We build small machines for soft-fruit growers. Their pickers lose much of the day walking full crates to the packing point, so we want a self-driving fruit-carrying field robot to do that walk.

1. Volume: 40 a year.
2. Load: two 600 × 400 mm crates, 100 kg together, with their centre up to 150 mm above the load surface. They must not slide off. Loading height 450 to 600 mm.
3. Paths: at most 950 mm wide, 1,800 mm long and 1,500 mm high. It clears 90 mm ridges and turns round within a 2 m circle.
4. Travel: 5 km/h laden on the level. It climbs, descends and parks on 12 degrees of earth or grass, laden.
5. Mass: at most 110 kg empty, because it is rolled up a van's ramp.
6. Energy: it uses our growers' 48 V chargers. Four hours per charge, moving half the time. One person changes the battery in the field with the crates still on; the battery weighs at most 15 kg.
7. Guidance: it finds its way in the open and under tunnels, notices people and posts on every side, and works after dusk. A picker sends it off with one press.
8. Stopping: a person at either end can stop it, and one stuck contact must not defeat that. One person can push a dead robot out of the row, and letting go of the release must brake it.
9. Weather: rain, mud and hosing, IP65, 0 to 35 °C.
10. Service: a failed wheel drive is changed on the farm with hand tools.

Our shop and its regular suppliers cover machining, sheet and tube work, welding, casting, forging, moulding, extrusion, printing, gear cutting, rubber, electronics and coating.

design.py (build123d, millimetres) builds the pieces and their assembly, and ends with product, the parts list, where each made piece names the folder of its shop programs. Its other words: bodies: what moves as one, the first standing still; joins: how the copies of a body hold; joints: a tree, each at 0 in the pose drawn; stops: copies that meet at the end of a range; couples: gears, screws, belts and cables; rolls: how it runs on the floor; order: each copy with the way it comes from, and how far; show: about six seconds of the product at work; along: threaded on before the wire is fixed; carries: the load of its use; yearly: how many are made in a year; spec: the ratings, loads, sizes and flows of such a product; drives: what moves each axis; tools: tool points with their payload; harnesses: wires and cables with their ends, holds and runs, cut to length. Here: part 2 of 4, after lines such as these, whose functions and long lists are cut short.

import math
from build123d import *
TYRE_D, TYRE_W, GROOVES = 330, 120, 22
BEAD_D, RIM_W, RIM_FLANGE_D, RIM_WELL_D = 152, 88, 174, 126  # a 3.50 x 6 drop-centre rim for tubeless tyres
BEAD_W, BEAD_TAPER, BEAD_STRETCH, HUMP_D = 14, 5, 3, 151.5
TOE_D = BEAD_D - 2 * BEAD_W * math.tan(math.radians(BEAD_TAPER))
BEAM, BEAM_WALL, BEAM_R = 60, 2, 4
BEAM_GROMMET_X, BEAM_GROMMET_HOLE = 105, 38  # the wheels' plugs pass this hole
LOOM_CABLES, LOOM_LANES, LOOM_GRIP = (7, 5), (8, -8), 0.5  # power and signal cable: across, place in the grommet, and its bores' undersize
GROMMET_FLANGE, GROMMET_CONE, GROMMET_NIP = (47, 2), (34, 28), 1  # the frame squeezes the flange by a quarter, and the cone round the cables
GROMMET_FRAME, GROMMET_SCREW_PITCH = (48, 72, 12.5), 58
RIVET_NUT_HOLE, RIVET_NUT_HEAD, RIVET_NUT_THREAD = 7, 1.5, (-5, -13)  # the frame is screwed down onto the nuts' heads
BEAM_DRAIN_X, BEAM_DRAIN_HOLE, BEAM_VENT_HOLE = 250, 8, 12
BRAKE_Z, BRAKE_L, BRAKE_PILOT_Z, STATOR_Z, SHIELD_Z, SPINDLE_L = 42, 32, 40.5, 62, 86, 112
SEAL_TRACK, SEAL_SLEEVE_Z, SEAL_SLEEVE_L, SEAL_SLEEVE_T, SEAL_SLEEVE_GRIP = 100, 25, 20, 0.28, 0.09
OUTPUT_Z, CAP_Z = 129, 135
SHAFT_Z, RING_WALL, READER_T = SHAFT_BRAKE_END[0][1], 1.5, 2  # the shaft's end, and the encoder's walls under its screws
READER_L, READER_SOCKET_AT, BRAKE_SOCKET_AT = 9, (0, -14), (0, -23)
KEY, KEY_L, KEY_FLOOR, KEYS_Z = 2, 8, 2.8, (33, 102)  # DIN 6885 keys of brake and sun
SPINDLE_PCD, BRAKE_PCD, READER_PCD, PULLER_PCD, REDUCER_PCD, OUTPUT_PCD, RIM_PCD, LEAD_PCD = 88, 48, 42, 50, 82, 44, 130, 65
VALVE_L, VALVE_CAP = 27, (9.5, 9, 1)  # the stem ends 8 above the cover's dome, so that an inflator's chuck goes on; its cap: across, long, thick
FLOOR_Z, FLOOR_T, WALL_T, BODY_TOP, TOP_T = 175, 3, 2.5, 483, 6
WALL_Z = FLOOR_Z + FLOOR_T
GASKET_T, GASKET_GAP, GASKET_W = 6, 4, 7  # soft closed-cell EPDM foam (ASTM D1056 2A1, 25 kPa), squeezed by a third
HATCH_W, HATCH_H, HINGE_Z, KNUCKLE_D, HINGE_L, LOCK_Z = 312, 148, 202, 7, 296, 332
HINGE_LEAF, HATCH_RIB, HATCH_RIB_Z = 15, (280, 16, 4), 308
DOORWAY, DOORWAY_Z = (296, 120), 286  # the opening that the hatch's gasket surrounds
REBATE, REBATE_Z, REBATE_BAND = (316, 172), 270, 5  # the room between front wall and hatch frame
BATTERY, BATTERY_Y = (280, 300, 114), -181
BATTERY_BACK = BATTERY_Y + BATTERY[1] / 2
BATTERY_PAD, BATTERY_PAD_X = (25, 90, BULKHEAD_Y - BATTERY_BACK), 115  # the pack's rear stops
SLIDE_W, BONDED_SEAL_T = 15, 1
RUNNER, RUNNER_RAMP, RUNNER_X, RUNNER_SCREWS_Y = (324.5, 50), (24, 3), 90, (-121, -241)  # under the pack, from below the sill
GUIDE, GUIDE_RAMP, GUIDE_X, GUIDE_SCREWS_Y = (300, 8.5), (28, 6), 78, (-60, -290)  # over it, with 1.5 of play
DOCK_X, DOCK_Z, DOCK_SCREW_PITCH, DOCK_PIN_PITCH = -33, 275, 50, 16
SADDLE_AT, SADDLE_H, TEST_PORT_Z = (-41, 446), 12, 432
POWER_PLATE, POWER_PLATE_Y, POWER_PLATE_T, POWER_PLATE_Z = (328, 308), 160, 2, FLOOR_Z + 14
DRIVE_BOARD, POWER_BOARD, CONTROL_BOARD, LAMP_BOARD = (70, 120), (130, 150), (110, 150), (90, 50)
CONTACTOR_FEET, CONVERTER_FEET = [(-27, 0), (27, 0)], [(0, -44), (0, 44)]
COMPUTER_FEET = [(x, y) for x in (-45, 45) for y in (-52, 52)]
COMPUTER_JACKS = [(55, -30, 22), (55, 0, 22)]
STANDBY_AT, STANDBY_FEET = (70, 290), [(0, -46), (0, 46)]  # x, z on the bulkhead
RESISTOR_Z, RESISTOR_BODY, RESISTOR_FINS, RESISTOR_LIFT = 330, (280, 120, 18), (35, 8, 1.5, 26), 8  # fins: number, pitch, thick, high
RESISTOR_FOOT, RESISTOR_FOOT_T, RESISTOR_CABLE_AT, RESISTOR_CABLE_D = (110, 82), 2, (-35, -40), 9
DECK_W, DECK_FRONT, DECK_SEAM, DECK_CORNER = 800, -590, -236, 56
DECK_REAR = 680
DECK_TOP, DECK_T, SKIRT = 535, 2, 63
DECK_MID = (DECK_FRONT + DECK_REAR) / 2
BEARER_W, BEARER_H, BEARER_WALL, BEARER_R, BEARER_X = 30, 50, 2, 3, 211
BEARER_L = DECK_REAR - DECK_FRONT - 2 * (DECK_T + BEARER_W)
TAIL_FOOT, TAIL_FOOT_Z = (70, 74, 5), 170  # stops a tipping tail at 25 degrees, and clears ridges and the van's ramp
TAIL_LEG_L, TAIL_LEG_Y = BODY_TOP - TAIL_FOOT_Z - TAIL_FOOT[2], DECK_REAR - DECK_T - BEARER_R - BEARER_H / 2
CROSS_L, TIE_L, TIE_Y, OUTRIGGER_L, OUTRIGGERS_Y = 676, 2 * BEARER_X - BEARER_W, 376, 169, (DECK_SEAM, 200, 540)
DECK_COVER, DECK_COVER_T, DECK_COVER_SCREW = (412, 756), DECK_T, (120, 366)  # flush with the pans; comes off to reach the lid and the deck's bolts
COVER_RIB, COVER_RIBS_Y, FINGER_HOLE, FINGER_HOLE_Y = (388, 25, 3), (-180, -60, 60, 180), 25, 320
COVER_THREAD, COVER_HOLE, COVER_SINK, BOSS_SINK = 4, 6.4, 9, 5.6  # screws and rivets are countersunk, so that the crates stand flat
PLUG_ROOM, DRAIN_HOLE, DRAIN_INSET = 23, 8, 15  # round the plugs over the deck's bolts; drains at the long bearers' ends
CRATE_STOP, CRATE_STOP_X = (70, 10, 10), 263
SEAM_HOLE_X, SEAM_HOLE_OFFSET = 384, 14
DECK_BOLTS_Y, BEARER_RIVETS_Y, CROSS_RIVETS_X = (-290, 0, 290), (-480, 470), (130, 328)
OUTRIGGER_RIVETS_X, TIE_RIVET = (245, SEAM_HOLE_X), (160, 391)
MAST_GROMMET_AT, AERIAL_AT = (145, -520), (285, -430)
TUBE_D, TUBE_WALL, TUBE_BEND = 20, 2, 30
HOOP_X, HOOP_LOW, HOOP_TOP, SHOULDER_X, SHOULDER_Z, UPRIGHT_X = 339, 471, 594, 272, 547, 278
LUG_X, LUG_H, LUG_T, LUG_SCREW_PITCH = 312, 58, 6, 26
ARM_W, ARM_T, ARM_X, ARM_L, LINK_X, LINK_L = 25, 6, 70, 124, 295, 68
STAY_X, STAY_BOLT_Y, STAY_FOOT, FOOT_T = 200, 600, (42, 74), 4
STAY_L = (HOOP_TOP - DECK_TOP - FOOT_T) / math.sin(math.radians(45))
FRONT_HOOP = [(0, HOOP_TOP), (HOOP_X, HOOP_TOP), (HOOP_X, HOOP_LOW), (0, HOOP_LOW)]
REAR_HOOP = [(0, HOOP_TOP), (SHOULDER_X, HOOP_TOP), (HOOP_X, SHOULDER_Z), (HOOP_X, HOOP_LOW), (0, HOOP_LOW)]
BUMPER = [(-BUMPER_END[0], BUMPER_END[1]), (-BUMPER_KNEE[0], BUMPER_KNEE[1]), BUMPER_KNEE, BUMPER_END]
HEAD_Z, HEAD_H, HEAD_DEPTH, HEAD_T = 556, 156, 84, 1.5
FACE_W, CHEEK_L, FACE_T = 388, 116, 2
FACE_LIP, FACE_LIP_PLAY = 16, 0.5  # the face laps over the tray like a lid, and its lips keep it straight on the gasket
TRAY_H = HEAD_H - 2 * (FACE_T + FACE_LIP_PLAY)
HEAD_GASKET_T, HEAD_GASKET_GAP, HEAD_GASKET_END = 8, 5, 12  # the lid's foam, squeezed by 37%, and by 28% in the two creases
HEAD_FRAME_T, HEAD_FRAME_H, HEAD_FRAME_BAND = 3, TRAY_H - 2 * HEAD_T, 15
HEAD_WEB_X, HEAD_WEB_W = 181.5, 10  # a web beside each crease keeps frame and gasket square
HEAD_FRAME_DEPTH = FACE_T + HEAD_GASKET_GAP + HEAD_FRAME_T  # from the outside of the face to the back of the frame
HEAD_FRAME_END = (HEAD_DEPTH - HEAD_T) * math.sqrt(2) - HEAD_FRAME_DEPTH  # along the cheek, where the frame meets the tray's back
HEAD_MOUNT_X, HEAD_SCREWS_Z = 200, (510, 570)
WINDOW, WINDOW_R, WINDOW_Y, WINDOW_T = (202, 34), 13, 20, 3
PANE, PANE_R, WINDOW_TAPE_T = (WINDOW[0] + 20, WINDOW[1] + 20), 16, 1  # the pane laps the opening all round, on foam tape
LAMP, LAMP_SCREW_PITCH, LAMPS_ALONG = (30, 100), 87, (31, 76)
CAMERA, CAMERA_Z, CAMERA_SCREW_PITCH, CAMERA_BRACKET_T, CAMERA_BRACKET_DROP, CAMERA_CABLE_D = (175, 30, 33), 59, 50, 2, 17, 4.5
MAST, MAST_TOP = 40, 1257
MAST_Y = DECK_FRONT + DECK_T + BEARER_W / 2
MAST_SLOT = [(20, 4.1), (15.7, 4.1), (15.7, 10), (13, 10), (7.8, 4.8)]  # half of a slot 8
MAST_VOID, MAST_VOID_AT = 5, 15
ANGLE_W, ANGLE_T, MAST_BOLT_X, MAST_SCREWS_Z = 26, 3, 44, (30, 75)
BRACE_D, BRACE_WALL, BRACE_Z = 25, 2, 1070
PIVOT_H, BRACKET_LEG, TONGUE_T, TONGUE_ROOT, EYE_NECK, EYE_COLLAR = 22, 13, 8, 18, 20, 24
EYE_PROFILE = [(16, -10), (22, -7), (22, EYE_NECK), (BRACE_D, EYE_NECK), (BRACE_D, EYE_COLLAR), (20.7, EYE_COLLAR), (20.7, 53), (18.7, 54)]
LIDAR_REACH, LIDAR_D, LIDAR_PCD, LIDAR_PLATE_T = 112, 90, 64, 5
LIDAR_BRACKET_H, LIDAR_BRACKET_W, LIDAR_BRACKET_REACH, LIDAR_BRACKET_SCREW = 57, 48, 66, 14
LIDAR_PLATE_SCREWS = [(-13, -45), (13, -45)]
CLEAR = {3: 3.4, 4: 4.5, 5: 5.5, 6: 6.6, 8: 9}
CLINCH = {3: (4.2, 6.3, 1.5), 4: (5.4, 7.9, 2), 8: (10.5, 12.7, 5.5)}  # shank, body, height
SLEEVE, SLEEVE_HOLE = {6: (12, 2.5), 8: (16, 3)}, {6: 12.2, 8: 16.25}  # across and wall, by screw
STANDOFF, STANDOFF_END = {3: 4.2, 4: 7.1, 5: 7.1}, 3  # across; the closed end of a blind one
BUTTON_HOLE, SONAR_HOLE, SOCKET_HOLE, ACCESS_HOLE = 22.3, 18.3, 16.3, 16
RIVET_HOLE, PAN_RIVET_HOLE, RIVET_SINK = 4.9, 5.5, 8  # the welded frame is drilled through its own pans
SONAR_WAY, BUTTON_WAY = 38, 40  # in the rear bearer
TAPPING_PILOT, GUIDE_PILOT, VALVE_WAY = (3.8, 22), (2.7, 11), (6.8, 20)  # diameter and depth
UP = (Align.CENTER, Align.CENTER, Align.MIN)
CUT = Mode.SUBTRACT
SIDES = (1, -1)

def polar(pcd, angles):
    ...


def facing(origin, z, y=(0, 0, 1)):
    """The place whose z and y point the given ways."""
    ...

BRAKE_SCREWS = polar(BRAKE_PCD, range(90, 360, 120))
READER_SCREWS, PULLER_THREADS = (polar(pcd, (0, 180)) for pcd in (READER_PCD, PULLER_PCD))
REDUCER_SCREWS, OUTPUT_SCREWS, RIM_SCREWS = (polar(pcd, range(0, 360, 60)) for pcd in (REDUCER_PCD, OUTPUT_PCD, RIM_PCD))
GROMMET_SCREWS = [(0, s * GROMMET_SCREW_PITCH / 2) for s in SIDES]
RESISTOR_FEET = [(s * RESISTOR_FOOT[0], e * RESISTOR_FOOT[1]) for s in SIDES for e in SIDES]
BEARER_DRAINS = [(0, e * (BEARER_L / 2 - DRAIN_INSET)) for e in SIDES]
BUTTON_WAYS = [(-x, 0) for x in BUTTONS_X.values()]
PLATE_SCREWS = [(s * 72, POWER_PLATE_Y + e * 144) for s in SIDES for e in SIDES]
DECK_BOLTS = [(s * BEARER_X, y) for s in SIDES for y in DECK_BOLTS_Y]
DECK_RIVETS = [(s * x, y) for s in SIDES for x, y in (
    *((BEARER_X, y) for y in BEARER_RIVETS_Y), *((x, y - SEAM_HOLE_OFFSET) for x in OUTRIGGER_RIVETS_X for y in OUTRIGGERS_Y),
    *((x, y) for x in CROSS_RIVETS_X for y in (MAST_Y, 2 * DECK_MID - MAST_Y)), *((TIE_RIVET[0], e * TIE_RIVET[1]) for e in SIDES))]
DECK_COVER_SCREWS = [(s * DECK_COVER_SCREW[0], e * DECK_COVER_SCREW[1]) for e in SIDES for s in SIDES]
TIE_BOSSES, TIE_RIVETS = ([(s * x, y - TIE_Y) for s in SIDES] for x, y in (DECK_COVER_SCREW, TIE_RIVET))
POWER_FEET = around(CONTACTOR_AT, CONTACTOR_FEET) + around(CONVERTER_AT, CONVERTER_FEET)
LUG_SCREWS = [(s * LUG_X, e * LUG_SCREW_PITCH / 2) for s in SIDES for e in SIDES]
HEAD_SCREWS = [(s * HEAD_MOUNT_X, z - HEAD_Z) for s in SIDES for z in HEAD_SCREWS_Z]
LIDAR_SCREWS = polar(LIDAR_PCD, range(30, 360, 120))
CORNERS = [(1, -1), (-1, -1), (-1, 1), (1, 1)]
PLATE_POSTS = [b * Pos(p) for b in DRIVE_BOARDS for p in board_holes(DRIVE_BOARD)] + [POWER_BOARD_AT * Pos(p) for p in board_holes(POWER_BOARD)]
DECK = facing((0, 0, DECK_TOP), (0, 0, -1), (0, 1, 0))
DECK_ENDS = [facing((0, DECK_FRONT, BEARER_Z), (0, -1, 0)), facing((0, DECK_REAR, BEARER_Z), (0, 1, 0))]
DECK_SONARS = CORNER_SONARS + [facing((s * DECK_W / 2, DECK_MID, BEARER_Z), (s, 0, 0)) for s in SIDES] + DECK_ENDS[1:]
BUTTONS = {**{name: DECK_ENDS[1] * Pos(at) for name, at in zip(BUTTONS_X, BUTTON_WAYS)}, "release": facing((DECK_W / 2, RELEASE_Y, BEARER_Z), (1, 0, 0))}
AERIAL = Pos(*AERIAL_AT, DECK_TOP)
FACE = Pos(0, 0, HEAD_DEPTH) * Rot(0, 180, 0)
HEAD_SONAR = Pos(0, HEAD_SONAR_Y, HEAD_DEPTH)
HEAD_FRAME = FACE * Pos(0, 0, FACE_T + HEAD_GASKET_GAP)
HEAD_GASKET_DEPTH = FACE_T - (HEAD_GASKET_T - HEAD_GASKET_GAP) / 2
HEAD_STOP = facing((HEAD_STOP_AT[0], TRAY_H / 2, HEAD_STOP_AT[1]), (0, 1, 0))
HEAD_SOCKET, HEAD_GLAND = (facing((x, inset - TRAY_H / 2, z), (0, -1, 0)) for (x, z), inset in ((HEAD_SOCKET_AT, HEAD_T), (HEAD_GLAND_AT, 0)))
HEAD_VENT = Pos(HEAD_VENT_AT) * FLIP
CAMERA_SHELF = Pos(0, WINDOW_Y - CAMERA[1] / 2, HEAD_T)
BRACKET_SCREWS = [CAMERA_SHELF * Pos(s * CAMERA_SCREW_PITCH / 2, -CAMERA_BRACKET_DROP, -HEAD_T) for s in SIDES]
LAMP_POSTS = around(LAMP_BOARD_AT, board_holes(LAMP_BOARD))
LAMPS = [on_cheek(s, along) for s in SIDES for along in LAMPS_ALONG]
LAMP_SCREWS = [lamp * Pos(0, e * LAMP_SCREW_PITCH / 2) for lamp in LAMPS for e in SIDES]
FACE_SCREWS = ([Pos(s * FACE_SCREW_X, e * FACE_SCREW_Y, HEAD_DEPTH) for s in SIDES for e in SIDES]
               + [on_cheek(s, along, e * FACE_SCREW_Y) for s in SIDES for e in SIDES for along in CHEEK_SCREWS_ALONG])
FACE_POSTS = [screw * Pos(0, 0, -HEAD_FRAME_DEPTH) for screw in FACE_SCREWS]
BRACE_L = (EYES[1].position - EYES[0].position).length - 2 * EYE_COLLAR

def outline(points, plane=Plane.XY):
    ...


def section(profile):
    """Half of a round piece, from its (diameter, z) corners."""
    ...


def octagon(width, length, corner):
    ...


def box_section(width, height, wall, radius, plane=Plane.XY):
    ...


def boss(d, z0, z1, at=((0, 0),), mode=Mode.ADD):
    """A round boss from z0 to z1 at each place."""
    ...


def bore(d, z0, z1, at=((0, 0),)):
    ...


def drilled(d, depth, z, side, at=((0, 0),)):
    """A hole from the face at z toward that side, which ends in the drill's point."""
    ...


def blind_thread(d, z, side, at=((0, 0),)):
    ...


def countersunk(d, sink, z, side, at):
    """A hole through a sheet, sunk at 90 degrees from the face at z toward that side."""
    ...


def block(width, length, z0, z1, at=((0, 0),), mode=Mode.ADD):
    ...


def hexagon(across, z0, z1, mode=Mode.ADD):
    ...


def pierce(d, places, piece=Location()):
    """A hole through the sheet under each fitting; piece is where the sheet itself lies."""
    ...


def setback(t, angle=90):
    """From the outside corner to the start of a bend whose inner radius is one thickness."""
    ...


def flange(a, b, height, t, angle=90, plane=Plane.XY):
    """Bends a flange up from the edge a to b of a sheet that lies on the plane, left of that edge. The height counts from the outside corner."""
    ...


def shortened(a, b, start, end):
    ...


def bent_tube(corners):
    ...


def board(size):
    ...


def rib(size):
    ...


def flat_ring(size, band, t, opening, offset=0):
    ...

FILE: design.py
def make_hatch_spacer():
    return flat_ring(REBATE, REBATE_BAND, GASKET_GAP, REBATE)


def make_hatch_frame():
    """Carries the gasket inside the hinge, and takes the lock's cam."""
    return flat_ring(REBATE, REBATE_BAND, WALL_T, DOORWAY, DOORWAY_Z - REBATE_Z)


def make_hatch_seal():
    return flat_ring(DOORWAY, GASKET_W, GASKET_T, DOORWAY)


def make_battery_pad():
    with BuildPart() as pad:
        with BuildSketch():
            RectangleRounded(*BATTERY_PAD[:2], 8)
        extrude(amount=BATTERY_PAD[2])
    return pad.part


def slide(size, ramp, screws_y, pilot):
    """A rail that the pack slides along, with a ramp at its front; x = 0 is its rear end."""
    length, height = size
    with BuildPart() as rail:
        extrude(outline([(0, 0), (0, height), (ramp[0] - length, height), (-length, height - ramp[1]), (-length, 0)]), SLIDE_W)
        drilled(*pilot, 0, 1, [facing((y - BATTERY_BACK, 0, SLIDE_W / 2), (0, 1, 0)) for y in screws_y])
    return rail.part


def make_battery_runner():
    return slide(RUNNER, RUNNER_RAMP, RUNNER_SCREWS_Y, TAPPING_PILOT)


def make_battery_guide():
    return slide(GUIDE, GUIDE_RAMP, GUIDE_SCREWS_Y, GUIDE_PILOT)


def make_power_plate():
    with BuildPart() as plate:
        with BuildSketch():
            RectangleRounded(*POWER_PLATE, 6)
        extrude(amount=POWER_PLATE_T)
        with Locations((0, -POWER_PLATE_Y)):
            bore(CLEAR[5], 0, POWER_PLATE_T, PLATE_SCREWS)
            bore(CLINCH[4][0], 0, POWER_PLATE_T, POWER_FEET)
            bore(STANDOFF[3], 0, POWER_PLATE_T, [(post.position.X, post.position.Y) for post in PLATE_POSTS])
    return plate.part


def make_drive_board():
    return board(DRIVE_BOARD)


def make_power_board():
    return board(POWER_BOARD)


def make_control_board():
    return board(CONTROL_BOARD)


def make_lamp_board():
    return board(LAMP_BOARD)


# ---- Made pieces: deck and guards

def make_long_bearer():
    bolts = [(0, y - DECK_MID) for y in DECK_BOLTS_Y]
    with BuildPart() as bearer:
        extrude(box_section(BEARER_W, BEARER_H, BEARER_WALL, BEARER_R, Plane.XZ), BEARER_L / 2, both=True)
        bore(CLEAR[8], -BEARER_H, 0, bolts)
        bore(ACCESS_HOLE, 0, BEARER_H, bolts)
        bore(DRAIN_HOLE, -BEARER_H, 0, BEARER_DRAINS)
        bore(RIVET_HOLE, 0, BEARER_H, [(0, y - DECK_MID) for y in BEARER_RIVETS_Y])
        bore(SLEEVE_HOLE[6], -BEARER_H, BEARER_H, [(0, STAY_BOLT_Y - DECK_MID)])
    return bearer.part


def end_bearer():
    extrude(box_section(BEARER_H, BEARER_W, BEARER_WALL, BEARER_R, Plane.YZ), CROSS_L / 2, both=True)
    bore(SLEEVE_HOLE[6], -BEARER_W, BEARER_W, LUG_SCREWS)
    bore(RIVET_HOLE, 0, BEARER_H, [facing((s * x, 0, 0), (0, 1, 0)) for s in SIDES for x in CROSS_RIVETS_X])


def make_cross_bearer():
    with BuildPart() as bearer:
        end_bearer()
        bore(SLEEVE_HOLE[8], -BEARER_H, BEARER_H, [facing((s * MAST_BOLT_X, 0, 0), (0, 1, 0)) for s in SIDES])
    return bearer.part


def make_rear_bearer():
    with BuildPart() as bearer:
        end_bearer()
        bore(SONAR_WAY, -BEARER_W, BEARER_W)
        bore(BUTTON_WAY, -BEARER_W, BEARER_W, BUTTON_WAYS)
    return bearer.part


def make_deck_tie():
    with BuildPart() as tie:
        extrude(box_section(BEARER_H, BEARER_W, BEARER_WALL, BEARER_R, Plane.YZ), TIE_L / 2, both=True)
        bore(SLEEVE_HOLE[6], -BEARER_W, BEARER_W, TIE_BOSSES)
        bore(RIVET_HOLE, 0, BEARER_W, TIE_RIVETS)
    return tie.part


def make_tail_leg():
    """The long bearer's rear drain opens into it."""
    with BuildPart() as leg:
        extrude(box_section(BEARER_W, BEARER_H, BEARER_WALL, BEARER_R), TAIL_LEG_L)
    return leg.part


def make_tail_foot():
    with BuildPart() as foot:
        with BuildSketch():
            RectangleRounded(*TAIL_FOOT[:2], 10)
        extrude(amount=TAIL_FOOT[2])
        bore(DRAIN_HOLE, 0, TAIL_FOOT[2])
    return foot.part


def make_cover_boss():
    with BuildPart() as part:
        boss(SLEEVE[6][0], 0, BEARER_W)
        blind_thread(COVER_THREAD, 0, 1)
        countersunk(COVER_THREAD, BOSS_SINK, 0, 1, [(0, 0)])  # clears the tip of the screw's cone
    return part.part


def make_deck_cover():
    with BuildPart() as cover:
        with BuildSketch():
            RectangleRounded(*DECK_COVER, 12)
        extrude(amount=DECK_COVER_T)
        countersunk(COVER_HOLE, COVER_SINK, DECK_COVER_T, -1, DECK_COVER_SCREWS)
        bore(PLUG_ROOM, 0, DECK_COVER_T, DECK_BOLTS)
        bore(FINGER_HOLE, 0, DECK_COVER_T, [(0, e * FINGER_HOLE_Y) for e in SIDES])
    return cover.part


def make_cover_rib():
    return rib(COVER_RIB)


OUTRIGGER_ROOT = BEARER_X + BEARER_W / 2
OUTRIGGER_SLEEVE_AT = [(SEAM_HOLE_X - OUTRIGGER_ROOT, SEAM_HOLE_OFFSET)]
OUTRIGGER_RIVETS = [(x - OUTRIGGER_ROOT, -SEAM_HOLE_OFFSET) for x in OUTRIGGER_RIVETS_X]


def make_outrigger():
    with BuildPart() as outrigger:
        extrude(box_section(BEARER_H, BEARER_W, BEARER_WALL, BEARER_R, Plane.YZ), OUTRIGGER_L)
        bore(SLEEVE_HOLE[6], -BEARER_W, BEARER_W, OUTRIGGER_SLEEVE_AT)
        bore(RIVET_HOLE, -BEARER_W, BEARER_W, OUTRIGGER_RIVETS)
    return outrigger.part


def sleeve(screw, length):
    """Welded through a bearer, so that a screw doesn't crush it."""
    across, wall = SLEEVE[screw]
    with BuildPart() as tube:
        boss(across, 0, length)
        bore(across - 2 * wall, 0, length)
    return tube.part


def make_short_sleeve():
    return sleeve(6, BEARER_W)


def make_long_sleeve():
    return sleeve(6, BEARER_H)


def make_mast_sleeve():
    return sleeve(8, BEARER_H)


def pan(end):
    """The deck from its seam to one end, with a skirt bent down along five edges."""
    e, back = math.copysign(1, end), setback(DECK_T)
    x, y, cut = DECK_W / 2 - back, abs(end) - back, DECK_CORNER - back * (2 - math.sqrt(2))
    half = [(x, e * DECK_SEAM + 1), (x, y - cut), (x - cut, y)]
    corners = [(e * a, e * b) for a, b in half + [(-a, b) for a, b in half[::-1]]]
    extrude(outline(corners), DECK_T)
    for k in range(5):
        flange(*shortened(corners[k], corners[k + 1], 0.5 * (k > 0), 0.5 * (k < 4)), SKIRT, DECK_T)
    with BuildSketch() as opening:
        add(outline(octagon(DECK_COVER[0] + 3, DECK_COVER[1] + 3, 7)))
        with Locations(DECK_BOLTS):
            add(outline(octagon(PLUG_ROOM, PLUG_ROOM, 6)))
    extrude(opening.sketch, DECK_T, mode=CUT)
    countersunk(PAN_RIVET_HOLE, RIVET_SINK, 0, 1, DECK_RIVETS)
    pierce(SONAR_HOLE, DECK_SONARS, DECK)
    pierce(CLEAR[6], [place * Pos(p) for place in DECK_ENDS for p in LUG_SCREWS], DECK)


def make_front_pan():
    with BuildPart() as deck:
        pan(DECK_FRONT)
        bore(CLEAR[8], 0, DECK_T, [(s * MAST_BOLT_X, MAST_Y) for s in SIDES])
        pierce(30, [Pos(*MAST_GROMMET_AT, DECK_TOP)], DECK)
        pierce(SOCKET_HOLE, [AERIAL], DECK)
    return deck.part


def make_rear_pan():
    with BuildPart() as deck:
        pan(DECK_REAR)
        bore(CLEAR[6], 0, DECK_T, [(s * SEAM_HOLE_X, DECK_SEAM + SEAM_HOLE_OFFSET) for s in SIDES] + [(s * BEARER_X, STAY_BOLT_Y) for s in SIDES])
        pierce(BUTTON_HOLE, BUTTONS.values(), DECK)
    return deck.part


def make_crate_stop():
    with BuildPart() as stop:
        Box(*CRATE_STOP, align=UP)
    return stop.part


def make_front_hoop():
    return bent_tube(FRONT_HOOP)


def make_rear_hoop():
    return bent_tube(REAR_HOOP)


def make_bumper():
    return bent_tube(BUMPER)


NOTCH_LIP = 4  # from the axis of the tube that a notched end meets to its tips


def make_upright():
    length = HOOP_TOP - HOOP_LOW
    with BuildPart() as upright:
        boss(TUBE_D, NOTCH_LIP, length - NOTCH_LIP)
        bore(TUBE_D - 2 * TUBE_WALL, 0, length)
        bore(TUBE_D, -TUBE_D, TUBE_D, [facing((0, 0, z), (1, 0, 0)) for z in (0, length)])
    return upright.part


def make_stay():
    with BuildPart() as stay:
        boss(TUBE_D, NOTCH_LIP, STAY_L + TUBE_D)
        bore(TUBE_D - 2 * TUBE_WALL, 0, STAY_L + TUBE_D)
        bore(TUBE_D, -TUBE_D, TUBE_D, [facing((0, 0, 0), (1, 0, 0))])
        split(bisect_by=Plane((0, 0, STAY_L), z_dir=(0, -1, 1)), keep=Keep.BOTTOM)
    return stay.part


def make_stay_foot():
    with BuildPart() as foot:
        with BuildSketch():
            with Locations(((STAY_X - BEARER_X) / 2, STAY_FOOT[1] / 2 - 12)):
                RectangleRounded(*STAY_FOOT, 8)
            Circle(CLEAR[6] / 2, mode=CUT)
        extrude(amount=FOOT_T)
    return foot.part


def make_guard_lug():
    inner, outer = UPRIGHT_X + TUBE_D / 2 + 1 - LUG_X, HOOP_X + 5 - LUG_X
    with BuildPart() as lug:
        with BuildSketch() as sketch:
            with Locations(((inner + outer) / 2, 0)):
                Rectangle(outer - inner, LUG_H)
            fillet(sketch.vertices().group_by(Axis.X)[0], 24)
            with GridLocations(0, LUG_SCREW_PITCH, 1, 2):
                Circle(CLEAR[6] / 2, mode=CUT)
        extrude(amount=LUG_T)
    return lug.part


def flat_bar(length):
    with BuildPart() as bar:
        with BuildSketch() as sketch:
            Rectangle(ARM_W, length, align=(Align.CENTER, Align.MAX))
            fillet(sketch.vertices().group_by(Axis.Y)[0], 4)
        extrude(amount=ARM_T)
    return bar.part


def make_bumper_arm():
    return flat_bar(ARM_L)


def make_bumper_link():
    return flat_bar(LINK_L)


def make_head_mount():
    with BuildPart() as mount:
        with BuildSketch(), Locations((0, (HOOP_TOP - HOOP_LOW) / 2)):
            RectangleRounded(30, HOOP_TOP - HOOP_LOW + 10, 3)
        extrude(amount=LUG_T)
        bore(6, 0, LUG_T, [(0, z - HOOP_LOW) for z in HEAD_SCREWS_Z])
    return mount.part

# ---- Made pieces: sensor head and mast

def make_head_tray():
    """Back, top and bottom of the head: a channel without corners to seal, whose edges lie flush with the frame's front."""
    back, inset = setback(HEAD_T), HEAD_FRAME_DEPTH - HEAD_FRAME_T
    root, knee = ((FACE_W / 2 + HEAD_DEPTH - z - inset * math.sqrt(2), z) for z in (back, HEAD_DEPTH - inset))
    corners = [root, knee] + [(-x, z) for x, z in (knee, root)]
    with BuildPart() as tray:
        block(2 * root[0], TRAY_H - 2 * back, 0, HEAD_T)
        for e in SIDES:
            flange((e * root[0], e * (TRAY_H / 2 - back)), (-e * root[0], e * (TRAY_H / 2 - back)), back, HEAD_T)
            extrude(outline(corners, Plane(facing((0, e * TRAY_H / 2, 0), (0, -e, 0)))), HEAD_T)
        pierce(BUTTON_HOLE, [HEAD_STOP])
        pierce(SOCKET_HOLE, [HEAD_SOCKET, HEAD_GLAND, HEAD_VENT])
        pierce(CLEAR[4], BRACKET_SCREWS)
        bore(CLEAR[6], 0, HEAD_T, HEAD_SCREWS)
        bore(STANDOFF[3], 0, HEAD_T, LAMP_POSTS)
    return tray.part


def head_ring(depth, t, end_band):
    """A ring that follows face and cheeks, so deep behind their outside."""
    corner = depth * math.tan(math.radians(22.5))
    half, leg, top = FACE_W / 2 - corner - setback(t, 45), HEAD_FRAME_END - corner, HEAD_FRAME_H / 2
    for e in SIDES:
        low, high = sorted((e * top, e * (top - HEAD_FRAME_BAND)))
        block(2 * half, HEAD_FRAME_BAND, 0, t, [(0, (low + high) / 2)])
        flange((half, low), (half, high), leg, t, 45)
        flange((-half, high), (-half, low), leg, t, 45)
    block(HEAD_WEB_W, HEAD_FRAME_H, 0, t, [(s * HEAD_WEB_X, 0) for s in SIDES])
    block(end_band, HEAD_FRAME_H, 0, t, [Pos(s * (FACE_W / 2 - corner), 0) * Rot(0, -45 * s, 0) * Pos(s * (leg - end_band / 2), 0) for s in SIDES])


def make_head_frame():
    """Seam-welded all round into the tray's mouth, and dressed flat: the gasket's land."""
    with BuildPart() as frame:
        head_ring(HEAD_FRAME_DEPTH - HEAD_FRAME_T, HEAD_FRAME_T, HEAD_FRAME_BAND)
        across = frame.edges().filter_by(lambda edge: abs(edge.length - HEAD_FRAME_T) < 0.01)
        fillet(across.group_by(Axis.Z)[-1], 2.2)  # clears the tray's bends
        pierce(STANDOFF[4], FACE_POSTS, HEAD_FRAME)
    return frame.part


def make_head_gasket():
    with BuildPart() as gasket:
        head_ring(HEAD_GASKET_DEPTH, HEAD_GASKET_T, HEAD_GASKET_END)
        bore(STANDOFF[4], 0, HEAD_FRAME_DEPTH, [Pos(0, 0, -HEAD_GASKET_DEPTH) * FACE.inverse() * post for post in FACE_POSTS])
    return gasket.part


def face_lips(plane, x0, x1, mitres):
    """Lips along the top and bottom of one flat of the face, from x0 to x1, their ends cut back by those angles."""
    back = setback(FACE_T)
    start, end = ((FACE_LIP - back) * math.tan(math.radians(angle)) for angle in mitres)
    for e in SIDES:
        flange(*[(x, e * (HEAD_H / 2 - back)) for x in (x1, x0)][::e], back, FACE_T, plane=plane)
        corners = [(e * x, z) for x, z in ((x0, back), (x1, back), (x1 - end, FACE_LIP), (x0 + start, FACE_LIP))][::e]
        extrude(outline(corners, Plane(plane.location * facing((0, e * HEAD_H / 2, 0), (0, -e, 0)))), FACE_T)


def make_head_face():
    crease, top = setback(FACE_T, 45), HEAD_H / 2 - setback(FACE_T)
    half = FACE_W / 2 - crease
    with BuildPart() as face:
        with BuildSketch():
            Rectangle(2 * half, 2 * top)
            with Locations((0, WINDOW_Y)):
                RectangleRounded(*WINDOW, WINDOW_R, mode=CUT)
        extrude(amount=FACE_T)
        face_lips(Plane.XY, 0.5 - half, half - 0.5, (22.5, 22.5))
        for s in SIDES:
            flange((s * half, -s * top), (s * half, s * top), CHEEK_L, FACE_T, 45)
            face_lips(Plane(Rot(0, 0, 90 - 90 * s) * Pos(FACE_W / 2, 0) * Rot(0, -45, 0)), crease + 0.5, CHEEK_L, (22.5, 45))
        pierce(SONAR_HOLE, [HEAD_SONAR], FACE)
        pierce(CLEAR[4], FACE_SCREWS, FACE)
        pierce(CLINCH[3][0], LAMP_SCREWS, FACE)
        pierce(8, LAMPS, FACE)
    return face.part


def make_window():
    with BuildPart() as window:
        with BuildSketch():
            RectangleRounded(*PANE, PANE_R)
        extrude(amount=WINDOW_T)
    return window.part


def make_window_tape():
    """Double-sided, closed-cell acrylic foam: it holds and seals the pane, and lets it grow and shrink on the aluminium."""
    with BuildPart() as tape:
        with BuildSketch():
            RectangleRounded(*PANE, PANE_R)
            RectangleRounded(*WINDOW, WINDOW_R, mode=CUT)
        extrude(amount=WINDOW_TAPE_T)
    return tape.part


def make_camera_bracket():
    t, half = CAMERA_BRACKET_T, CAMERA_SCREW_PITCH / 2 + 12
    with BuildPart() as bracket:
        block(2 * half, 22, 0, t, [(0, -setback(t) - 11)])
        flange((half, -setback(t)), (-half, -setback(t)), CAMERA_Z + 10, t)
        pierce(CLINCH[4][0], BRACKET_SCREWS, CAMERA_SHELF)
        pierce(CLEAR[3], [facing((s * CAMERA_SCREW_PITCH / 2, 0, CAMERA_Z), (0, 1, 0)) for s in SIDES])
    return bracket.part


def mast_outline():
    side = [(MAST / 2, 2 - MAST / 2), *[(x, -y) for x, y in MAST_SLOT], *MAST_SLOT[::-1], (MAST / 2, MAST / 2 - 2)]
    return [(c * x - s * y, s * x + c * y) for c, s in ((1, 0), (0, 1), (-1, 0), (0, -1)) for x, y in side]


def make_mast():
    length = MAST_TOP - DECK_TOP
    with BuildPart() as mast:
        with BuildSketch():
            add(outline(mast_outline()))
            with GridLocations(2 * MAST_VOID_AT, 2 * MAST_VOID_AT, 2, 2):
                Rectangle(MAST_VOID, MAST_VOID, mode=CUT)
        extrude(amount=length)
        blind_thread(8, length, -1)
    return mast.part


def make_mast_angle():
    heel, toe = MAST / 2 + setback(ANGLE_T), MAST_BOLT_X + 14
    with BuildPart() as angle:
        block(toe - heel, ANGLE_W, 0, ANGLE_T, [((heel + toe) / 2, 0)])
        flange((heel, ANGLE_W / 2), (heel, -ANGLE_W / 2), MAST_SCREWS_Z[1] + 12, ANGLE_T)
        bore(CLEAR[8], 0, ANGLE_T, [(MAST_BOLT_X, 0)])
        pierce(CLEAR[6], [facing((MAST / 2, 0, z), (1, 0, 0)) for z in MAST_SCREWS_Z])
    return angle.part


def make_brace_bracket():
    heel, toe = BRACKET_LEG - ANGLE_T, -11
    with BuildPart() as bracket:
        block(heel - toe, ANGLE_W, 0, ANGLE_T, [((heel + toe) / 2, 0)])
        flange((heel, -ANGLE_W / 2), (heel, ANGLE_W / 2), PIVOT_H + 12, ANGLE_T)
        fillet(bracket.edges().filter_by(Axis.X).group_by(Axis.Z)[-1], 10)
        bore(CLEAR[6], 0, ANGLE_T)
        pierce(CLEAR[6], [facing((BRACKET_LEG, 0, PIVOT_H), (1, 0, 0))])
    return bracket.part


def make_brace():
    with BuildPart() as brace:
        boss(BRACE_D, 0, BRACE_L)
        bore(BRACE_D - 2 * BRACE_WALL, 0, BRACE_L)
    return brace.part


def make_brace_eye():
    with BuildPart() as eye:
        revolve(section([(0, EYE_PROFILE[0][1]), *EYE_PROFILE, (0, EYE_PROFILE[-1][1])]))
        block(10, BRACE_D, EYE_PROFILE[0][1], TONGUE_ROOT, [(s * (TONGUE_T / 2 + 5), 0) for s in SIDES], CUT)
        bore(CLEAR[6], -TONGUE_T, TONGUE_T, [facing((0, 0, 0), (1, 0, 0))])
    return eye.part


def make_lidar_bracket():
    with BuildPart() as bracket:
        with BuildSketch():
            with Locations((0, LIDAR_BRACKET_W / 2)):
                RectangleRounded(LIDAR_BRACKET_W, LIDAR_BRACKET_W / 2 + LIDAR_BRACKET_REACH, 3, align=(Align.CENTER, Align.MAX))
            Rectangle(MAST + 0.6, MAST + 0.6, mode=CUT)
        extrude(amount=-LIDAR_BRACKET_H)
        drilled(*TAPPING_PILOT, 0, -1, LIDAR_PLATE_SCREWS)
        bore(CLEAR[6], -MAST, MAST, [facing((0, 0, -LIDAR_BRACKET_SCREW), (1, 0, 0))])
    return bracket.part


def make_lidar_plate():
    with BuildPart() as plate:
        with BuildSketch():
            with Locations((0, -LIDAR_REACH / 2)):
                RectangleRounded(LIDAR_BRACKET_W + 4, LIDAR_REACH + LIDAR_BRACKET_W + 4, 6)
            with Locations((0, -LIDAR_REACH)):
                Circle(LIDAR_D / 2)
                with Locations(LIDAR_SCREWS):
                    Circle(CLEAR[4] / 2, mode=CUT)
            Circle(CLEAR[8] / 2, mode=CUT)
        extrude(amount=LIDAR_PLATE_T)
        bore(CLEAR[5], 0, LIDAR_PLATE_T, LIDAR_PLATE_SCREWS)
    return plate.part


# ---- Bought units: wheel

def mirrored(half):
    return [(a, -z) for a, z in half[::-1]] + half


def make_tyre():
    lip, heel = RIM_FLANGE_D / 2, RIM_W / 2
    outside = [(TYRE_D / 2 - 1, 12), (156, 36), (141, 53), (119, TYRE_W / 2), (100, 55), (lip, heel)]
    floor = mirrored([(161, 5), (160, 15), (156, 28), (152, 35), (140, 49), (120, 55)])
    inside = [(TYRE_D - 19, 14), (292, 35), (260, 51), (215, 51), (RIM_FLANGE_D, 36), (TOE_D - BEAD_STRETCH, heel - BEAD_W)]
    wave = mirrored([(16, 5), (11, 15), (-8, 28), (-13, 35), (-14, 49)])
    with BuildPart() as groove:
        extrude(outline([(t + 1.7, z) for t, z in wave] + [(t - 1.7, z) for t, z in wave[::-1]], Plane.YZ.offset(TYRE_D / 2 - 35)), 40, dir=(1, 0, 0))
        extrude(outline(floor, Plane.XZ), 30, both=True, mode=CUT)
    with BuildPart() as tyre:
        with BuildSketch(Plane.XZ):
            with BuildLine():
                Spline(*mirrored(outside))
                Polyline(*mirrored([(d / 2, z) for d, z in inside] + [((BEAD_D - BEAD_STRETCH) / 2, heel), (lip, heel)]))
            make_face()
        revolve()
        with PolarLocations(0, GROOVES, start_angle=180 / GROOVES):
            add(groove.part, mode=CUT)
    return tyre.part


def make_valve():
    with BuildPart() as valve:
        boss(8, -9, 0)
        boss(10.5, 0, 12)  # its sealing ring bears on the hub
        hexagon(9, 12, 18)
        boss(7.7, 18, VALVE_L)  # ISO 4570 8V1
        bore(3, -9, VALVE_L)  # its core isn't drawn
    return valve.part


def make_valve_cap():
    across, length, t = VALVE_CAP
    with BuildPart() as cap:
        boss(across, VALVE_L + t - length, VALVE_L + t)
        fillet(cap.edges().sort_by(Axis.Z)[-1], t)
        bore(7.7, 0, VALVE_L)
    return cap.part


def bearing_ring(inner, outer, width):
    with BuildPart() as ring:
        boss(outer, 0, width)
        bore(inner, 0, width)
        chamfer(ring.edges().filter_by(GeomType.CIRCLE), 0.5)
    return ring.part


# ---- Bought units inside the wheel

def make_hub_seal():
    """A sprung lip, and a dust lip ahead of it."""
    with BuildPart() as seal:
        revolve(section([(SEAL_TRACK, 0), (120, 0), (120, 11), (118.5, 12), (115, 12), (115, 3), (107, 3), (106, 11), (104, 11), (SEAL_TRACK, 8.5), (104, 3),
                         (SEAL_TRACK, 0.6)]))
    return seal.part


def make_seal_sleeve():
    with BuildPart() as ring:
        boss(SEAL_TRACK + 2 * SEAL_SLEEVE_T, 0, SEAL_SLEEVE_L)
        bore(SEAL_TRACK - SEAL_SLEEVE_GRIP, 0, SEAL_SLEEVE_L)
    return ring.part


def make_stator():
    with BuildPart() as stack:
        boss(70, 0, 18)
        bore(51, 0, 18)
        with PolarLocations(25.5, 18):
            Box(2.4, 1.2, 18, align=UP, mode=CUT)
    return stack.part


def make_windings():
    with BuildPart() as windings:
        boss(66, -5, 0)
        boss(66, 18, 23)
        bore(53.6, -5, 23)
        with Locations((0, 0, -5), (0, 0, 23)), PolarLocations(30, 18, start_angle=10):
            Box(8, 1, 7, mode=CUT)
    return windings.part


def make_magnet_ring():
    with BuildPart() as rotor:
        boss(49.8, -2, 20)
        bore(40, -2, 20)
        with Locations((0, 0, 9)), PolarLocations(24.9, 20):
            Box(5, 0.5, 22, mode=CUT)
    return rotor.part


def keyed_bore(z0, z1):
    bore(8, z0, z1)
    block(KEY, 5, z0, z1, [(0, 2.5)], CUT)


def make_brake_body():
    """Friction flange, armature and coil, behind the mounting face."""
    with BuildPart() as body:
        boss(56, -3, 0)
        boss(55, -10.5, -7.5)
        boss(56, -BRAKE_L, -10.7)
        boss(5.5, -11, 0, BRAKE_SCREWS)
        bore(15, -BRAKE_L, 0)
        bore(CLEAR[3], -BRAKE_L, 0, BRAKE_SCREWS)
        bore(26.1, -BRAKE_L, 2 - BRAKE_L)  # centres the encoder
        bore(3, -BRAKE_L, 6 - BRAKE_L, READER_SCREWS)
        block(7.6, 6, -BRAKE_L, 7 - BRAKE_L, [BRAKE_SOCKET_AT], CUT)  # JST XH socket
    return body.part


def make_brake_disc():
    with BuildPart() as disc:
        boss(40, -7.35, -3.15)
        boss(14, -15, -3.15)
        keyed_bore(-15, 0)
    return disc.part


def make_encoder_reader():
    with BuildPart() as reader:
        with BuildSketch():
            SlotOverall(READER_PCD + 10, 10)
        extrude(amount=-READER_T)
        boss(34, -READER_L, 0)
        boss(26, 0, 1.5)
        chamfer(reader.edges().sort_by(Axis.Z)[-1], 0.4)
        bore(21, -READER_L, 1.5)
        block(5.2, 3, -READER_L, 3 - READER_L, [READER_SOCKET_AT], CUT)  # JST SH socket
        bore(CLEAR[3], -READER_T, 0, READER_SCREWS)
    return reader.part


def make_encoder_ring():
    """A cup that is screwed onto the shaft's end, which lies at z = 0."""
    with BuildPart() as ring:
        revolve(section([(CLEAR[3], -RING_WALL), (20, -RING_WALL), (20, 4), (9, 4), (8.02, 3.5), (8.02, 0), (CLEAR[3], 0)]))
    return ring.part


def make_reducer_case():
    """Ring gear and flange; z = 0 is the flange's seat."""
    with BuildPart() as case:
        revolve(section([(18, -16), (72, -16), (72.96, -15.5), (72.96, 0), (97, 0), (97, 6), (72, 6), (72, 15), (56.2, 15), (56.2, 10), (64, 10), (64, -14), (18, -14)]))
        bore(CLEAR[4], 0, 6, REDUCER_SCREWS)
    return case.part


def make_reducer_sun():
    with BuildPart() as sun:
        boss(15.8, -15.5, -2.5)
        keyed_bore(-15.5, -2.5)
    return sun.part


def make_reducer_carrier():
    """Both stages' planets at their pitch circles, and the output flange."""
    face = OUTPUT_Z - SPINDLE_L
    with BuildPart() as carrier:
        boss(23.8, -13.5, -2, polar(40, range(90, 360, 120)))
        boss(56, -2, 0)
        boss(23.8, 0, 8, polar(40, range(30, 360, 120)))
        boss(15.8, 0, 8)
        boss(56, 8, face)
        boss(23.96, face, CAP_Z - SPINDLE_L)
        bore(5, face - 8, face, OUTPUT_SCREWS)
    return carrier.part


# ---- Bought units inside and behind the body

def make_battery():
    pins = [facing((DOCK_X + s * DOCK_PIN_PITCH / 2, BATTERY[1] / 2, DOCK_Z - WALL_Z - RUNNER[1]), (0, -1, 0)) for s in SIDES]
    with BuildPart() as battery:
        Box(*BATTERY, align=UP)
        fillet(battery.edges().filter_by(Axis.Y), 8)
        block(110, 24, 45, 80, [(0, -BATTERY[1] / 2)], CUT)  # hand grip
        block(110, 20, 45, 100, [(0, 18 - BATTERY[1] / 2)], CUT)
        bore(6, 0, 14, pins)
        with Locations(pins):
            Cone(6, 3, 3, align=UP, mode=CUT)  # lead-in
    return battery.part


def make_battery_dock():
    with BuildPart() as dock:
        with BuildSketch():
            RectangleRounded(DOCK_SCREW_PITCH + 14, 32, 5)
        extrude(amount=4)
        block(30, 22, -5, 14)  # the pack stops on its pads, 1.5 short of this nose
        boss(6, -18.5, 0, [(s * DOCK_PIN_PITCH / 2, 0) for s in SIDES])
        bore(CLEAR[4], 0, 4, [(s * DOCK_SCREW_PITCH / 2, 0) for s in SIDES])
    return dock.part


def make_contactor():
    with BuildPart() as contactor:
        with BuildSketch():
            SlotOverall(66, 16)
        extrude(amount=4)
        boss(42, 0, 48)
        boss(10, 48, 50, [(0, -11), (0, 11)])
        boss(5, 50, 58, [(0, -11), (0, 11)])
        block(36, 2, 48, 58)
        bore(CLEAR[4], 0, 4, CONTACTOR_FEET)
    return contactor.part


def finned_case(width, length, height, feet):
    with BuildPart() as case:
        block(width, length + 26, 0, 4)
        block(width, length, 0, height)
        with Locations((0, 0, height)), GridLocations(8, 0, int(width / 8) - 1, 1):
            Box(5, length, 14, mode=CUT)
        bore(CLEAR[4], 0, 4, feet)
    return case.part


def make_converter():
    return finned_case(74, 74, 32, CONVERTER_FEET)


def make_computer():
    with BuildPart() as computer:
        add(finned_case(110, 90, 45, COMPUTER_FEET))
        block(13, 24, 19, 25, [(-15, -45)], CUT)  # USB-A
        block(12, 26, 17.8, 26.2, [(25, -45)], CUT)  # RJ45
        block(14, 16.4, 17.5, 26.5, [(-55, 20)], CUT)  # supply and CAN
        boss(6.3, 0, 8, [facing(at, (1, 0, 0)) for at in COMPUTER_JACKS])  # SMA, for 4G and WLAN
    return computer.part


def make_standby_battery():
    with BuildPart() as pack:
        block(30, 104, 0, 4)
        block(96, 76, 0, 24)
        fillet(pack.edges().group_by(Axis.Z)[-1], 3)
        bore(CLEAR[4], 0, 4, STANDBY_FEET)
    return pack.part


def make_braking_resistor():
    """A finned body on four cranked feet."""
    (width, height, t), (count, pitch, fin_t, fin_h) = RESISTOR_BODY, RESISTOR_FINS
    heel, toe = height / 2, RESISTOR_FOOT[1] + 8
    with BuildPart() as resistor:
        block(width, height, RESISTOR_LIFT, RESISTOR_LIFT + t)
        with GridLocations(pitch, 0, count, 1):
            block(fin_t, height, RESISTOR_LIFT + t, RESISTOR_LIFT + t + fin_h)
        block(20, RESISTOR_FOOT_T, 0, RESISTOR_LIFT, [(s * RESISTOR_FOOT[0], e * (heel - RESISTOR_FOOT_T / 2)) for s, e in CORNERS])
        block(20, toe - heel, 0, RESISTOR_FOOT_T, [(s * RESISTOR_FOOT[0], e * (heel + toe) / 2) for s, e in CORNERS])
        bore(CLEAR[5], 0, RESISTOR_FOOT_T, RESISTOR_FEET)
    return resistor.part


# ---- Bought units in the walls

def hinge_leaf(side):
    """One leaf of the continuous hinge, with every second knuckle."""
    pitch = HINGE_L / 8
    own, other = ([facing((pitch * (k - 4), 0, 0), (1, 0, 0)) for k in range(first, 8, 2)] for first in (side > 0, side < 0))
    with BuildPart() as leaf:
        block(HINGE_L, HINGE_LEAF, WALL_T, KNUCKLE_D / 2, [(0, side * HINGE_LEAF / 2)])
        bore(KNUCKLE_D + 0.6, -0.1, pitch + 0.1, other)
        boss(KNUCKLE_D, 0.1, pitch - 0.1, own)
        boss(3 if side < 0 else 3.1, -HINGE_L / 2, HINGE_L / 2, [facing((0, 0, 0), (1, 0, 0))], Mode.ADD if side < 0 else CUT)
    return leaf.part


def make_lock_barrel():  # the latch's sealing washer and O-ring aren't drawn
    with BuildPart() as barrel:
        boss(19, -16, 0)
        block(16, 20, -16, 0, mode=Mode.INTERSECT)
        boss(23, 0, 3)
        chamfer(barrel.edges().sort_by(Axis.Z)[-1], 1.5)
        bore(13.1, -16, 3)
        bore(15.2, 1, 3)
    return barrel.part


def make_lock_plug():
    with BuildPart() as plug:
        boss(13, -16.05, 3)
        boss(15, 1.05, 3)
        block(7, 7, -19, -16)
        bore(5, -19, -11)
        block(7, 7, -6, 3, mode=CUT)  # takes the T-key
    return plug.part


def make_lock_cam():
    grip = 2 * WALL_T + GASKET_GAP
    side = [(-8, -16.05), (10, -16.05), (10, -grip), (24, -grip), (24, -grip - 3), (13, -grip - 3), (13, -19), (-8, -19)]
    with BuildPart() as cam:
        extrude(outline(side, Plane.YZ), 11, both=True)
        for s in SIDES:  # ramps that draw the hatch onto its gasket
            extrude(outline([(s * 2, -grip), (s * 11, -grip), (s * 11, -grip - 2.4)], Plane.XZ.offset(-13)), 11, dir=(0, 1, 0), mode=CUT)
        block(7, 7, -19, -16, mode=CUT)
    return cam.part


def make_battery_buffer():
    with BuildPart() as buffer:
        Cone(10, 7.5, 33, align=UP)
    return buffer.part


def make_key_switch():
    with BuildPart() as switch:
        boss(22, -40, 0)
        boss(28, 0, 7)
        chamfer(switch.edges().sort_by(Axis.Z)[-1], 2)
        block(8, 2, -15, 7, mode=CUT)
    return switch.part


def make_key():
    with BuildPart() as key:
        block(8, 2, -15, 10)
        boss(20, -1, 1, [facing((0, 0, 18), (0, 1, 0))])
        with Locations(facing((0, 0, 36), (1, 0, 0))):
            Torus(20, 0.9)  # its ring
    return key.part


SOCKET_NECK, SOCKET_MOUTH, SOCKET_TAIL = 6.5, 15.5, 8.5


def make_socket():
    """A sealed socket on an M16 x 1.5 neck. It goes in from behind the panel, with its lead and plug on; the nut goes over its mouth."""
    with BuildPart() as socket:
        boss(13, -SOCKET_TAIL, -4)
        hexagon(20, -4, 0)
        boss(16, 0, SOCKET_NECK)
        boss(14, SOCKET_NECK, SOCKET_MOUTH)
        bore(11, SOCKET_NECK, SOCKET_MOUTH)
        boss(8, SOCKET_NECK, SOCKET_MOUTH - 0.5)
    return socket.part


def make_vent():
    with BuildPart() as vent:
        boss(16, -9, 0)
        hexagon(20, 0, 4)
        boss(19, 4, 9)
        fillet(vent.edges().sort_by(Axis.Z)[-1], 2)
        bore(9, -9, 3)
        with PolarLocations(9, 6):
            block(4, 4, 4, 6, mode=CUT)
    return vent.part


def make_gland(cable):
    with BuildPart() as gland:
        boss(16, -8, 10)
        hexagon(20, 0, 4)
        hexagon(19, 9, 17)
        boss(17, 17, 23)
        fillet(gland.edges().sort_by(Axis.Z)[-1], 4)
        bore(cable + 0.1, -8, 23)
    return gland.part


def grommet(hole, panel, way_through):
    with BuildPart() as ring:
        boss(hole + 3.5, -panel - 2, 2)
        chamfer(ring.edges().filter_by(GeomType.CIRCLE), 1)
        revolve(section([(hole, -panel), (hole + 6, -panel), (hole + 6, 0), (hole, 0)]), mode=CUT)
        bore(way_through, -panel - 2, 2)
    return ring.part


GROMMET_TOP = RIVET_NUT_HEAD + GROMMET_FRAME[2]


def make_beam_grommet():
    (across, t), (foot, tip) = GROMMET_FLANGE, GROMMET_CONE
    with BuildPart() as plug:  # its slits close without a gap, and aren't drawn
        revolve(section([(0, -3), (BEAM_GROMMET_HOLE - 2, -3), (BEAM_GROMMET_HOLE, -BEAM_WALL), (BEAM_GROMMET_HOLE, 0), (across, 0), (across, t), (foot, t),
                         (tip, GROMMET_TOP), (0, GROMMET_TOP)]))
        for d, lane in zip(LOOM_CABLES, LOOM_LANES):
            bore(d - LOOM_GRIP, -3, GROMMET_TOP, [(0, lane)])
    return plug.part


def make_grommet_frame():
    """The plugs pass through it before the grommet is laid round their cables."""
    foot, tip = (d - GROMMET_NIP for d in GROMMET_CONE)
    with BuildPart() as frame:
        with BuildSketch(Plane.XY.offset(RIVET_NUT_HEAD)):
            RectangleRounded(*GROMMET_FRAME[:2], 20)
        extrude(amount=GROMMET_FRAME[2])
        revolve(section([(0, RIVET_NUT_HEAD), (foot, RIVET_NUT_HEAD), (tip, GROMMET_TOP), (0, GROMMET_TOP)]), mode=CUT)
        bore(CLEAR[5], 0, GROMMET_TOP, GROMMET_SCREWS)
    return frame.part


def make_rivet_nut():
    """Drawn as set, its neck folded behind the beam's wall."""
    start, end = RIVET_NUT_THREAD
    with BuildPart() as part:
        boss(RIVET_NUT_HOLE, end - 2, 0)
        boss(10, 0, RIVET_NUT_HEAD)
        boss(9.4, -BEAM_WALL - 1.4, -BEAM_WALL)
        bore(5.6, start, RIVET_NUT_HEAD)
        bore(5, end, start)
    return part.part


def make_drain_valve():
    """Water runs down the flutes of its stem and lifts the umbrella's rim; spray presses that shut."""
    stem = BEAM_DRAIN_HOLE
    with BuildPart() as valve:
        revolve(section([(0, 2), (8, 2), (16, 0.4), (16, 0), (14, 0), (stem, 0.8), (stem, -BEAM_WALL), (stem + 2, -BEAM_WALL), (stem - 2, -5), (0, -5)]))
        with PolarLocations(stem / 2, 3):
            block(4, 2.5, -5, 0.8, mode=CUT)
    return valve.part


def make_beam_vent():
    neck = BEAM_VENT_HOLE
    with BuildPart() as vent:
        revolve(section([(0, 6), (15, 6), (18, 4.5), (18, 0), (neck, 0), (neck, -BEAM_WALL), (neck + 2, -BEAM_WALL), (neck - 1, -6), (6, -6), (6, 2), (0, 2)]))
        with PolarLocations(8, 4):
            block(6, 3, 2.5, 4, mode=CUT)
    return vent.part


def make_bus_terminator():
    with BuildPart() as terminator:
        block(18, 26, 0, 1.5)
        block(10, 22, 0, 9)
        fillet(terminator.edges().group_by(Axis.Z)[-1], 2)
    return terminator.part


def make_hole_plug():
    with BuildPart() as plug:
        revolve(section([(0, 1.5), (18, 1.5), (20, 0), (ACCESS_HOLE + 0.5, 0), (ACCESS_HOLE + 0.5, -5), (ACCESS_HOLE - 1, -7), (11, -7), (11, -1), (0, -1)]))
    return plug.part


def make_tie_mount():
    with BuildPart() as mount:
        block(18, 18, 0, 1.5)
        block(7, 9, 0, 5)
        block(7, 5, 1.5, 3.5, mode=CUT)
    return mount.part


def make_tie_saddle():
    with BuildPart() as saddle:
        block(10, 12, 0, SADDLE_H)
        block(10, 5, SADDLE_H - 3.5, SADDLE_H - 1.5, mode=CUT)
        bore(4, 0, 7)
    return saddle.part


# ---- Bought units: sensors, lamps and buttons

def make_sonar():
    with BuildPart() as sonar:
        boss(18, -20, 0)
        boss(30, 0, 6)
        chamfer(sonar.edges().sort_by(Axis.Z)[-1], 2.5)
        bore(17, 5, 6)
        boss(15, 5, 6)
        boss(8, -25, -20)
    return sonar.part


def make_stop_button():
    with BuildPart() as body:
        boss(29.5, 0, 11)
        fillet(body.edges().sort_by(Axis.Z)[-1], 1.2)
        boss(22, -13, 0)
        boss(20, -38, -13)
        bore(18, 6, 11)
    return body.part


def make_stop_head():
    with BuildPart() as head:
        boss(40, 26, 37)
        fillet(head.edges().sort_by(Axis.Z)[-1], 5)
        boss(28, 17, 26)
        boss(18, 6, 17)
    return head.part


def make_push_button():
    """Its plunger lies below its bezel, so that only a finger works it."""
    with BuildPart() as button:
        boss(22, -13, 0)
        boss(20, -38, -13)
        boss(27, 0, 4)
        chamfer(button.edges().sort_by(Axis.Z)[-1], 1.5)
        bore(18, 1, 4)
        boss(17, 1, 3)
    return button.part


def make_release_button():
    """Its plunger lies deep in a yellow shroud."""
    with BuildPart() as button:
        boss(22, -13, 0)
        boss(20, -38, -13)
        boss(32, 0, 12)
        fillet(button.edges().sort_by(Axis.Z)[-1], 2)
        bore(24, 2, 12)
        boss(20, 2, 5)
    return button.part


def make_lamp_base():
    with BuildPart() as base:
        with BuildSketch():
            SlotOverall(LAMP[1], LAMP[0], rotation=90)
        extrude(amount=3)
        boss(7, -4, 0)
        bore(CLEAR[3], 0, 3, [(0, e * LAMP_SCREW_PITCH / 2) for e in SIDES])
    return base.part


def make_lamp_lens():
    with BuildPart() as lens:
        with BuildSketch(Plane.XY.offset(3)):
            SlotOverall(76, 22, rotation=90)
        extrude(amount=4)
        fillet(lens.edges().group_by(Axis.Z)[-1], 2)
        with Locations((0, 0, 7)), GridLocations(0, 16, 1, 4):
            Cone(7, 4, 2.5, align=UP)
    return lens.part


def make_camera():
    with BuildPart() as camera:
        with BuildSketch():
            RectangleRounded(*CAMERA[:2], 12)
        extrude(amount=CAMERA[2] / 2, both=True)
        bore(22, CAMERA[2] / 2 - 3, CAMERA[2], [(-60, 0), (60, 0)])
        boss(13, 0, CAMERA[2] / 2 - 1, [(-60, 0), (60, 0)])
        bore(3, 0, 7, [facing((s * CAMERA_SCREW_PITCH / 2, -CAMERA[1] / 2, 0), (0, 1, 0)) for s in SIDES])
    return camera.part


def make_lidar_base():
    with BuildPart() as base:
        boss(LIDAR_D, 0, 32)
        fillet(base.edges().sort_by(Axis.Z)[-1], 7)
        bore(4, 0, 9, LIDAR_SCREWS)
    return base.part


def make_lidar_window():
    with BuildPart() as window:
        boss(66, 32, 82)
    return window.part


def make_lidar_cap():
    with BuildPart() as cap:
        boss(70, 82, 96)
        fillet(cap.edges().sort_by(Axis.Z)[-1], 6)
    return cap.part


def make_antenna():
    """A low dome on an M8 stud, which goes through the lidar plate into the mast."""
    with BuildPart() as antenna:
        boss(46, 0, 15)
        fillet(antenna.edges().sort_by(Axis.Z)[-1], 9)
        boss(8, -22, 0)
    return antenna.part


def make_radio_aerial():
    with BuildPart() as aerial:
        boss(80, 0, 22)
        fillet(aerial.edges().sort_by(Axis.Z)[-1], 12)
        boss(16, -14, 0)
    return aerial.part


def make_tube_plug():
    inside = TUBE_D - 2 * TUBE_WALL
    with BuildPart() as plug:
        revolve(section([(0, 4.5), (13, 4.5), (18, 3), (TUBE_D, 1), (TUBE_D, 0), (14, 0), (14, -12), (12, -12), (12, 3), (0, 3)]))
        for z in (-4, -7, -10):
            boss(inside + 0.5, z - 0.7, z)  # ribs
        bore(12, -12, 0)
    return plug.part


# ---- Standard fasteners

SCREW_HEADS = {"ISO4762": {3: (5.5, 3, 2.5), 4: (7, 4, 3), 6: (10, 6, 5), 8: (13, 8, 6)}, "ISO10642": {4: (8.96, 2.48, 2.5)},
               "ISO7380": {3: (5.7, 1.65, 2), 4: (7.6, 2.2, 2.5), 5: (9.5, 2.75, 3), 6: (10.5, 3.3, 4)}}  # across, high, key
SCREWS = {
    "Spindle screw": ("ISO4762", 6, 16), "Brake screw": ("ISO4762", 3, 40), "Reducer screw": ("ISO4762", 4, 16), "Output screw": ("ISO7380", 5, 12),
    "Rim screw": ("ISO7380", 5, 12), "Beam bolt": ("ISO4762", 8, 20), "Plate screw": ("ISO7380", 5, 10), "Board screw": ("ISO7380", 3, 6),
    "Unit screw": ("ISO7380", 4, 8), "Lid screw": ("ISO7380", 4, 8), "Deck bolt": ("ISO4762", 8, 16), "Guard screw": ("ISO7380", 6, 50),
    "Stay bolt": ("ISO4762", 6, 65), "Head screw": ("ISO7380", 6, 8), "Face screw": ("ISO7380", 4, 6), "Lamp screw": ("ISO7380", 3, 8),
    "Camera screw": ("ISO7380", 3, 8), "Bracket screw": ("ISO7380", 4, 8), "Mast bolt": ("ISO4762", 8, 70), "Slot screw": ("ISO7380", 6, 14),
    "Foot screw": ("ISO7380", 6, 45), "Pivot screw": ("ISO7380", 6, 20), "Lidar screw": ("ISO7380", 4, 12), "Cover screw": ("ISO10642", COVER_THREAD, 12),
    "Cam screw": ("ISO7380", 5, 6), "Reader screw": ("ISO7380", 3, 6), "Ring screw": ("ISO7380", 3, 8), "Wall screw": ("ISO7380", 4, 8),
    "Grommet screw": ("ISO7380", 5, 25), "Resistor screw": ("ISO7380", 5, 12),
}


def make_screw(standard, d, length):
    across, high, key = SCREW_HEADS[standard][d]
    if standard == "ISO10642":
        with BuildPart() as screw:
            revolve(section([(0, 0), (across, 0), (d, -high), (d, -length), (0, -length)]))
            hexagon(key, -0.6 * high, 0, CUT)
        return screw.part
    with BuildPart() as screw:
        boss(across, 0, high)
        rim = screw.edges().sort_by(Axis.Z)[-1]
        if standard == "ISO4762":
            chamfer(rim, 0.1 * high)
        elif d > 3:
            fillet(rim, 0.75 * high)
        else:
            chamfer(rim, 0.7 * high)  # the smallest button heads are drawn as cones
        boss(d, -length, 0)
        hexagon(key, 0.45 * high, high, CUT)
    return screw.part


def make_runner_seal():  # the steel ring and its rubber lip are drawn as one
    with BuildPart() as seal:
        boss(10, 0, BONDED_SEAL_T)
        bore(4.8, 0, BONDED_SEAL_T)
    return seal.part


def tapping_screw(d, length, across, high):
    with BuildPart() as screw:
        revolve(section([(0, -length), (0.2 * d, -length), (d, 0.8 * d - length), (d, 0), (across, 0), (across, 0.58 * high), (0.67 * across, high), (0, high)]))
        block(d, 0.2 * d, 0.45 * high, high, mode=CUT)
        block(0.2 * d, d, 0.45 * high, high, mode=CUT)
    return screw.part

def nut(d, across, height, collar=0):
    with BuildPart() as part:
        hexagon(across, 0, height)
        if collar:
            boss(across - 1, height, height + collar)
        bore(d, 0, height + collar)
    return part.part
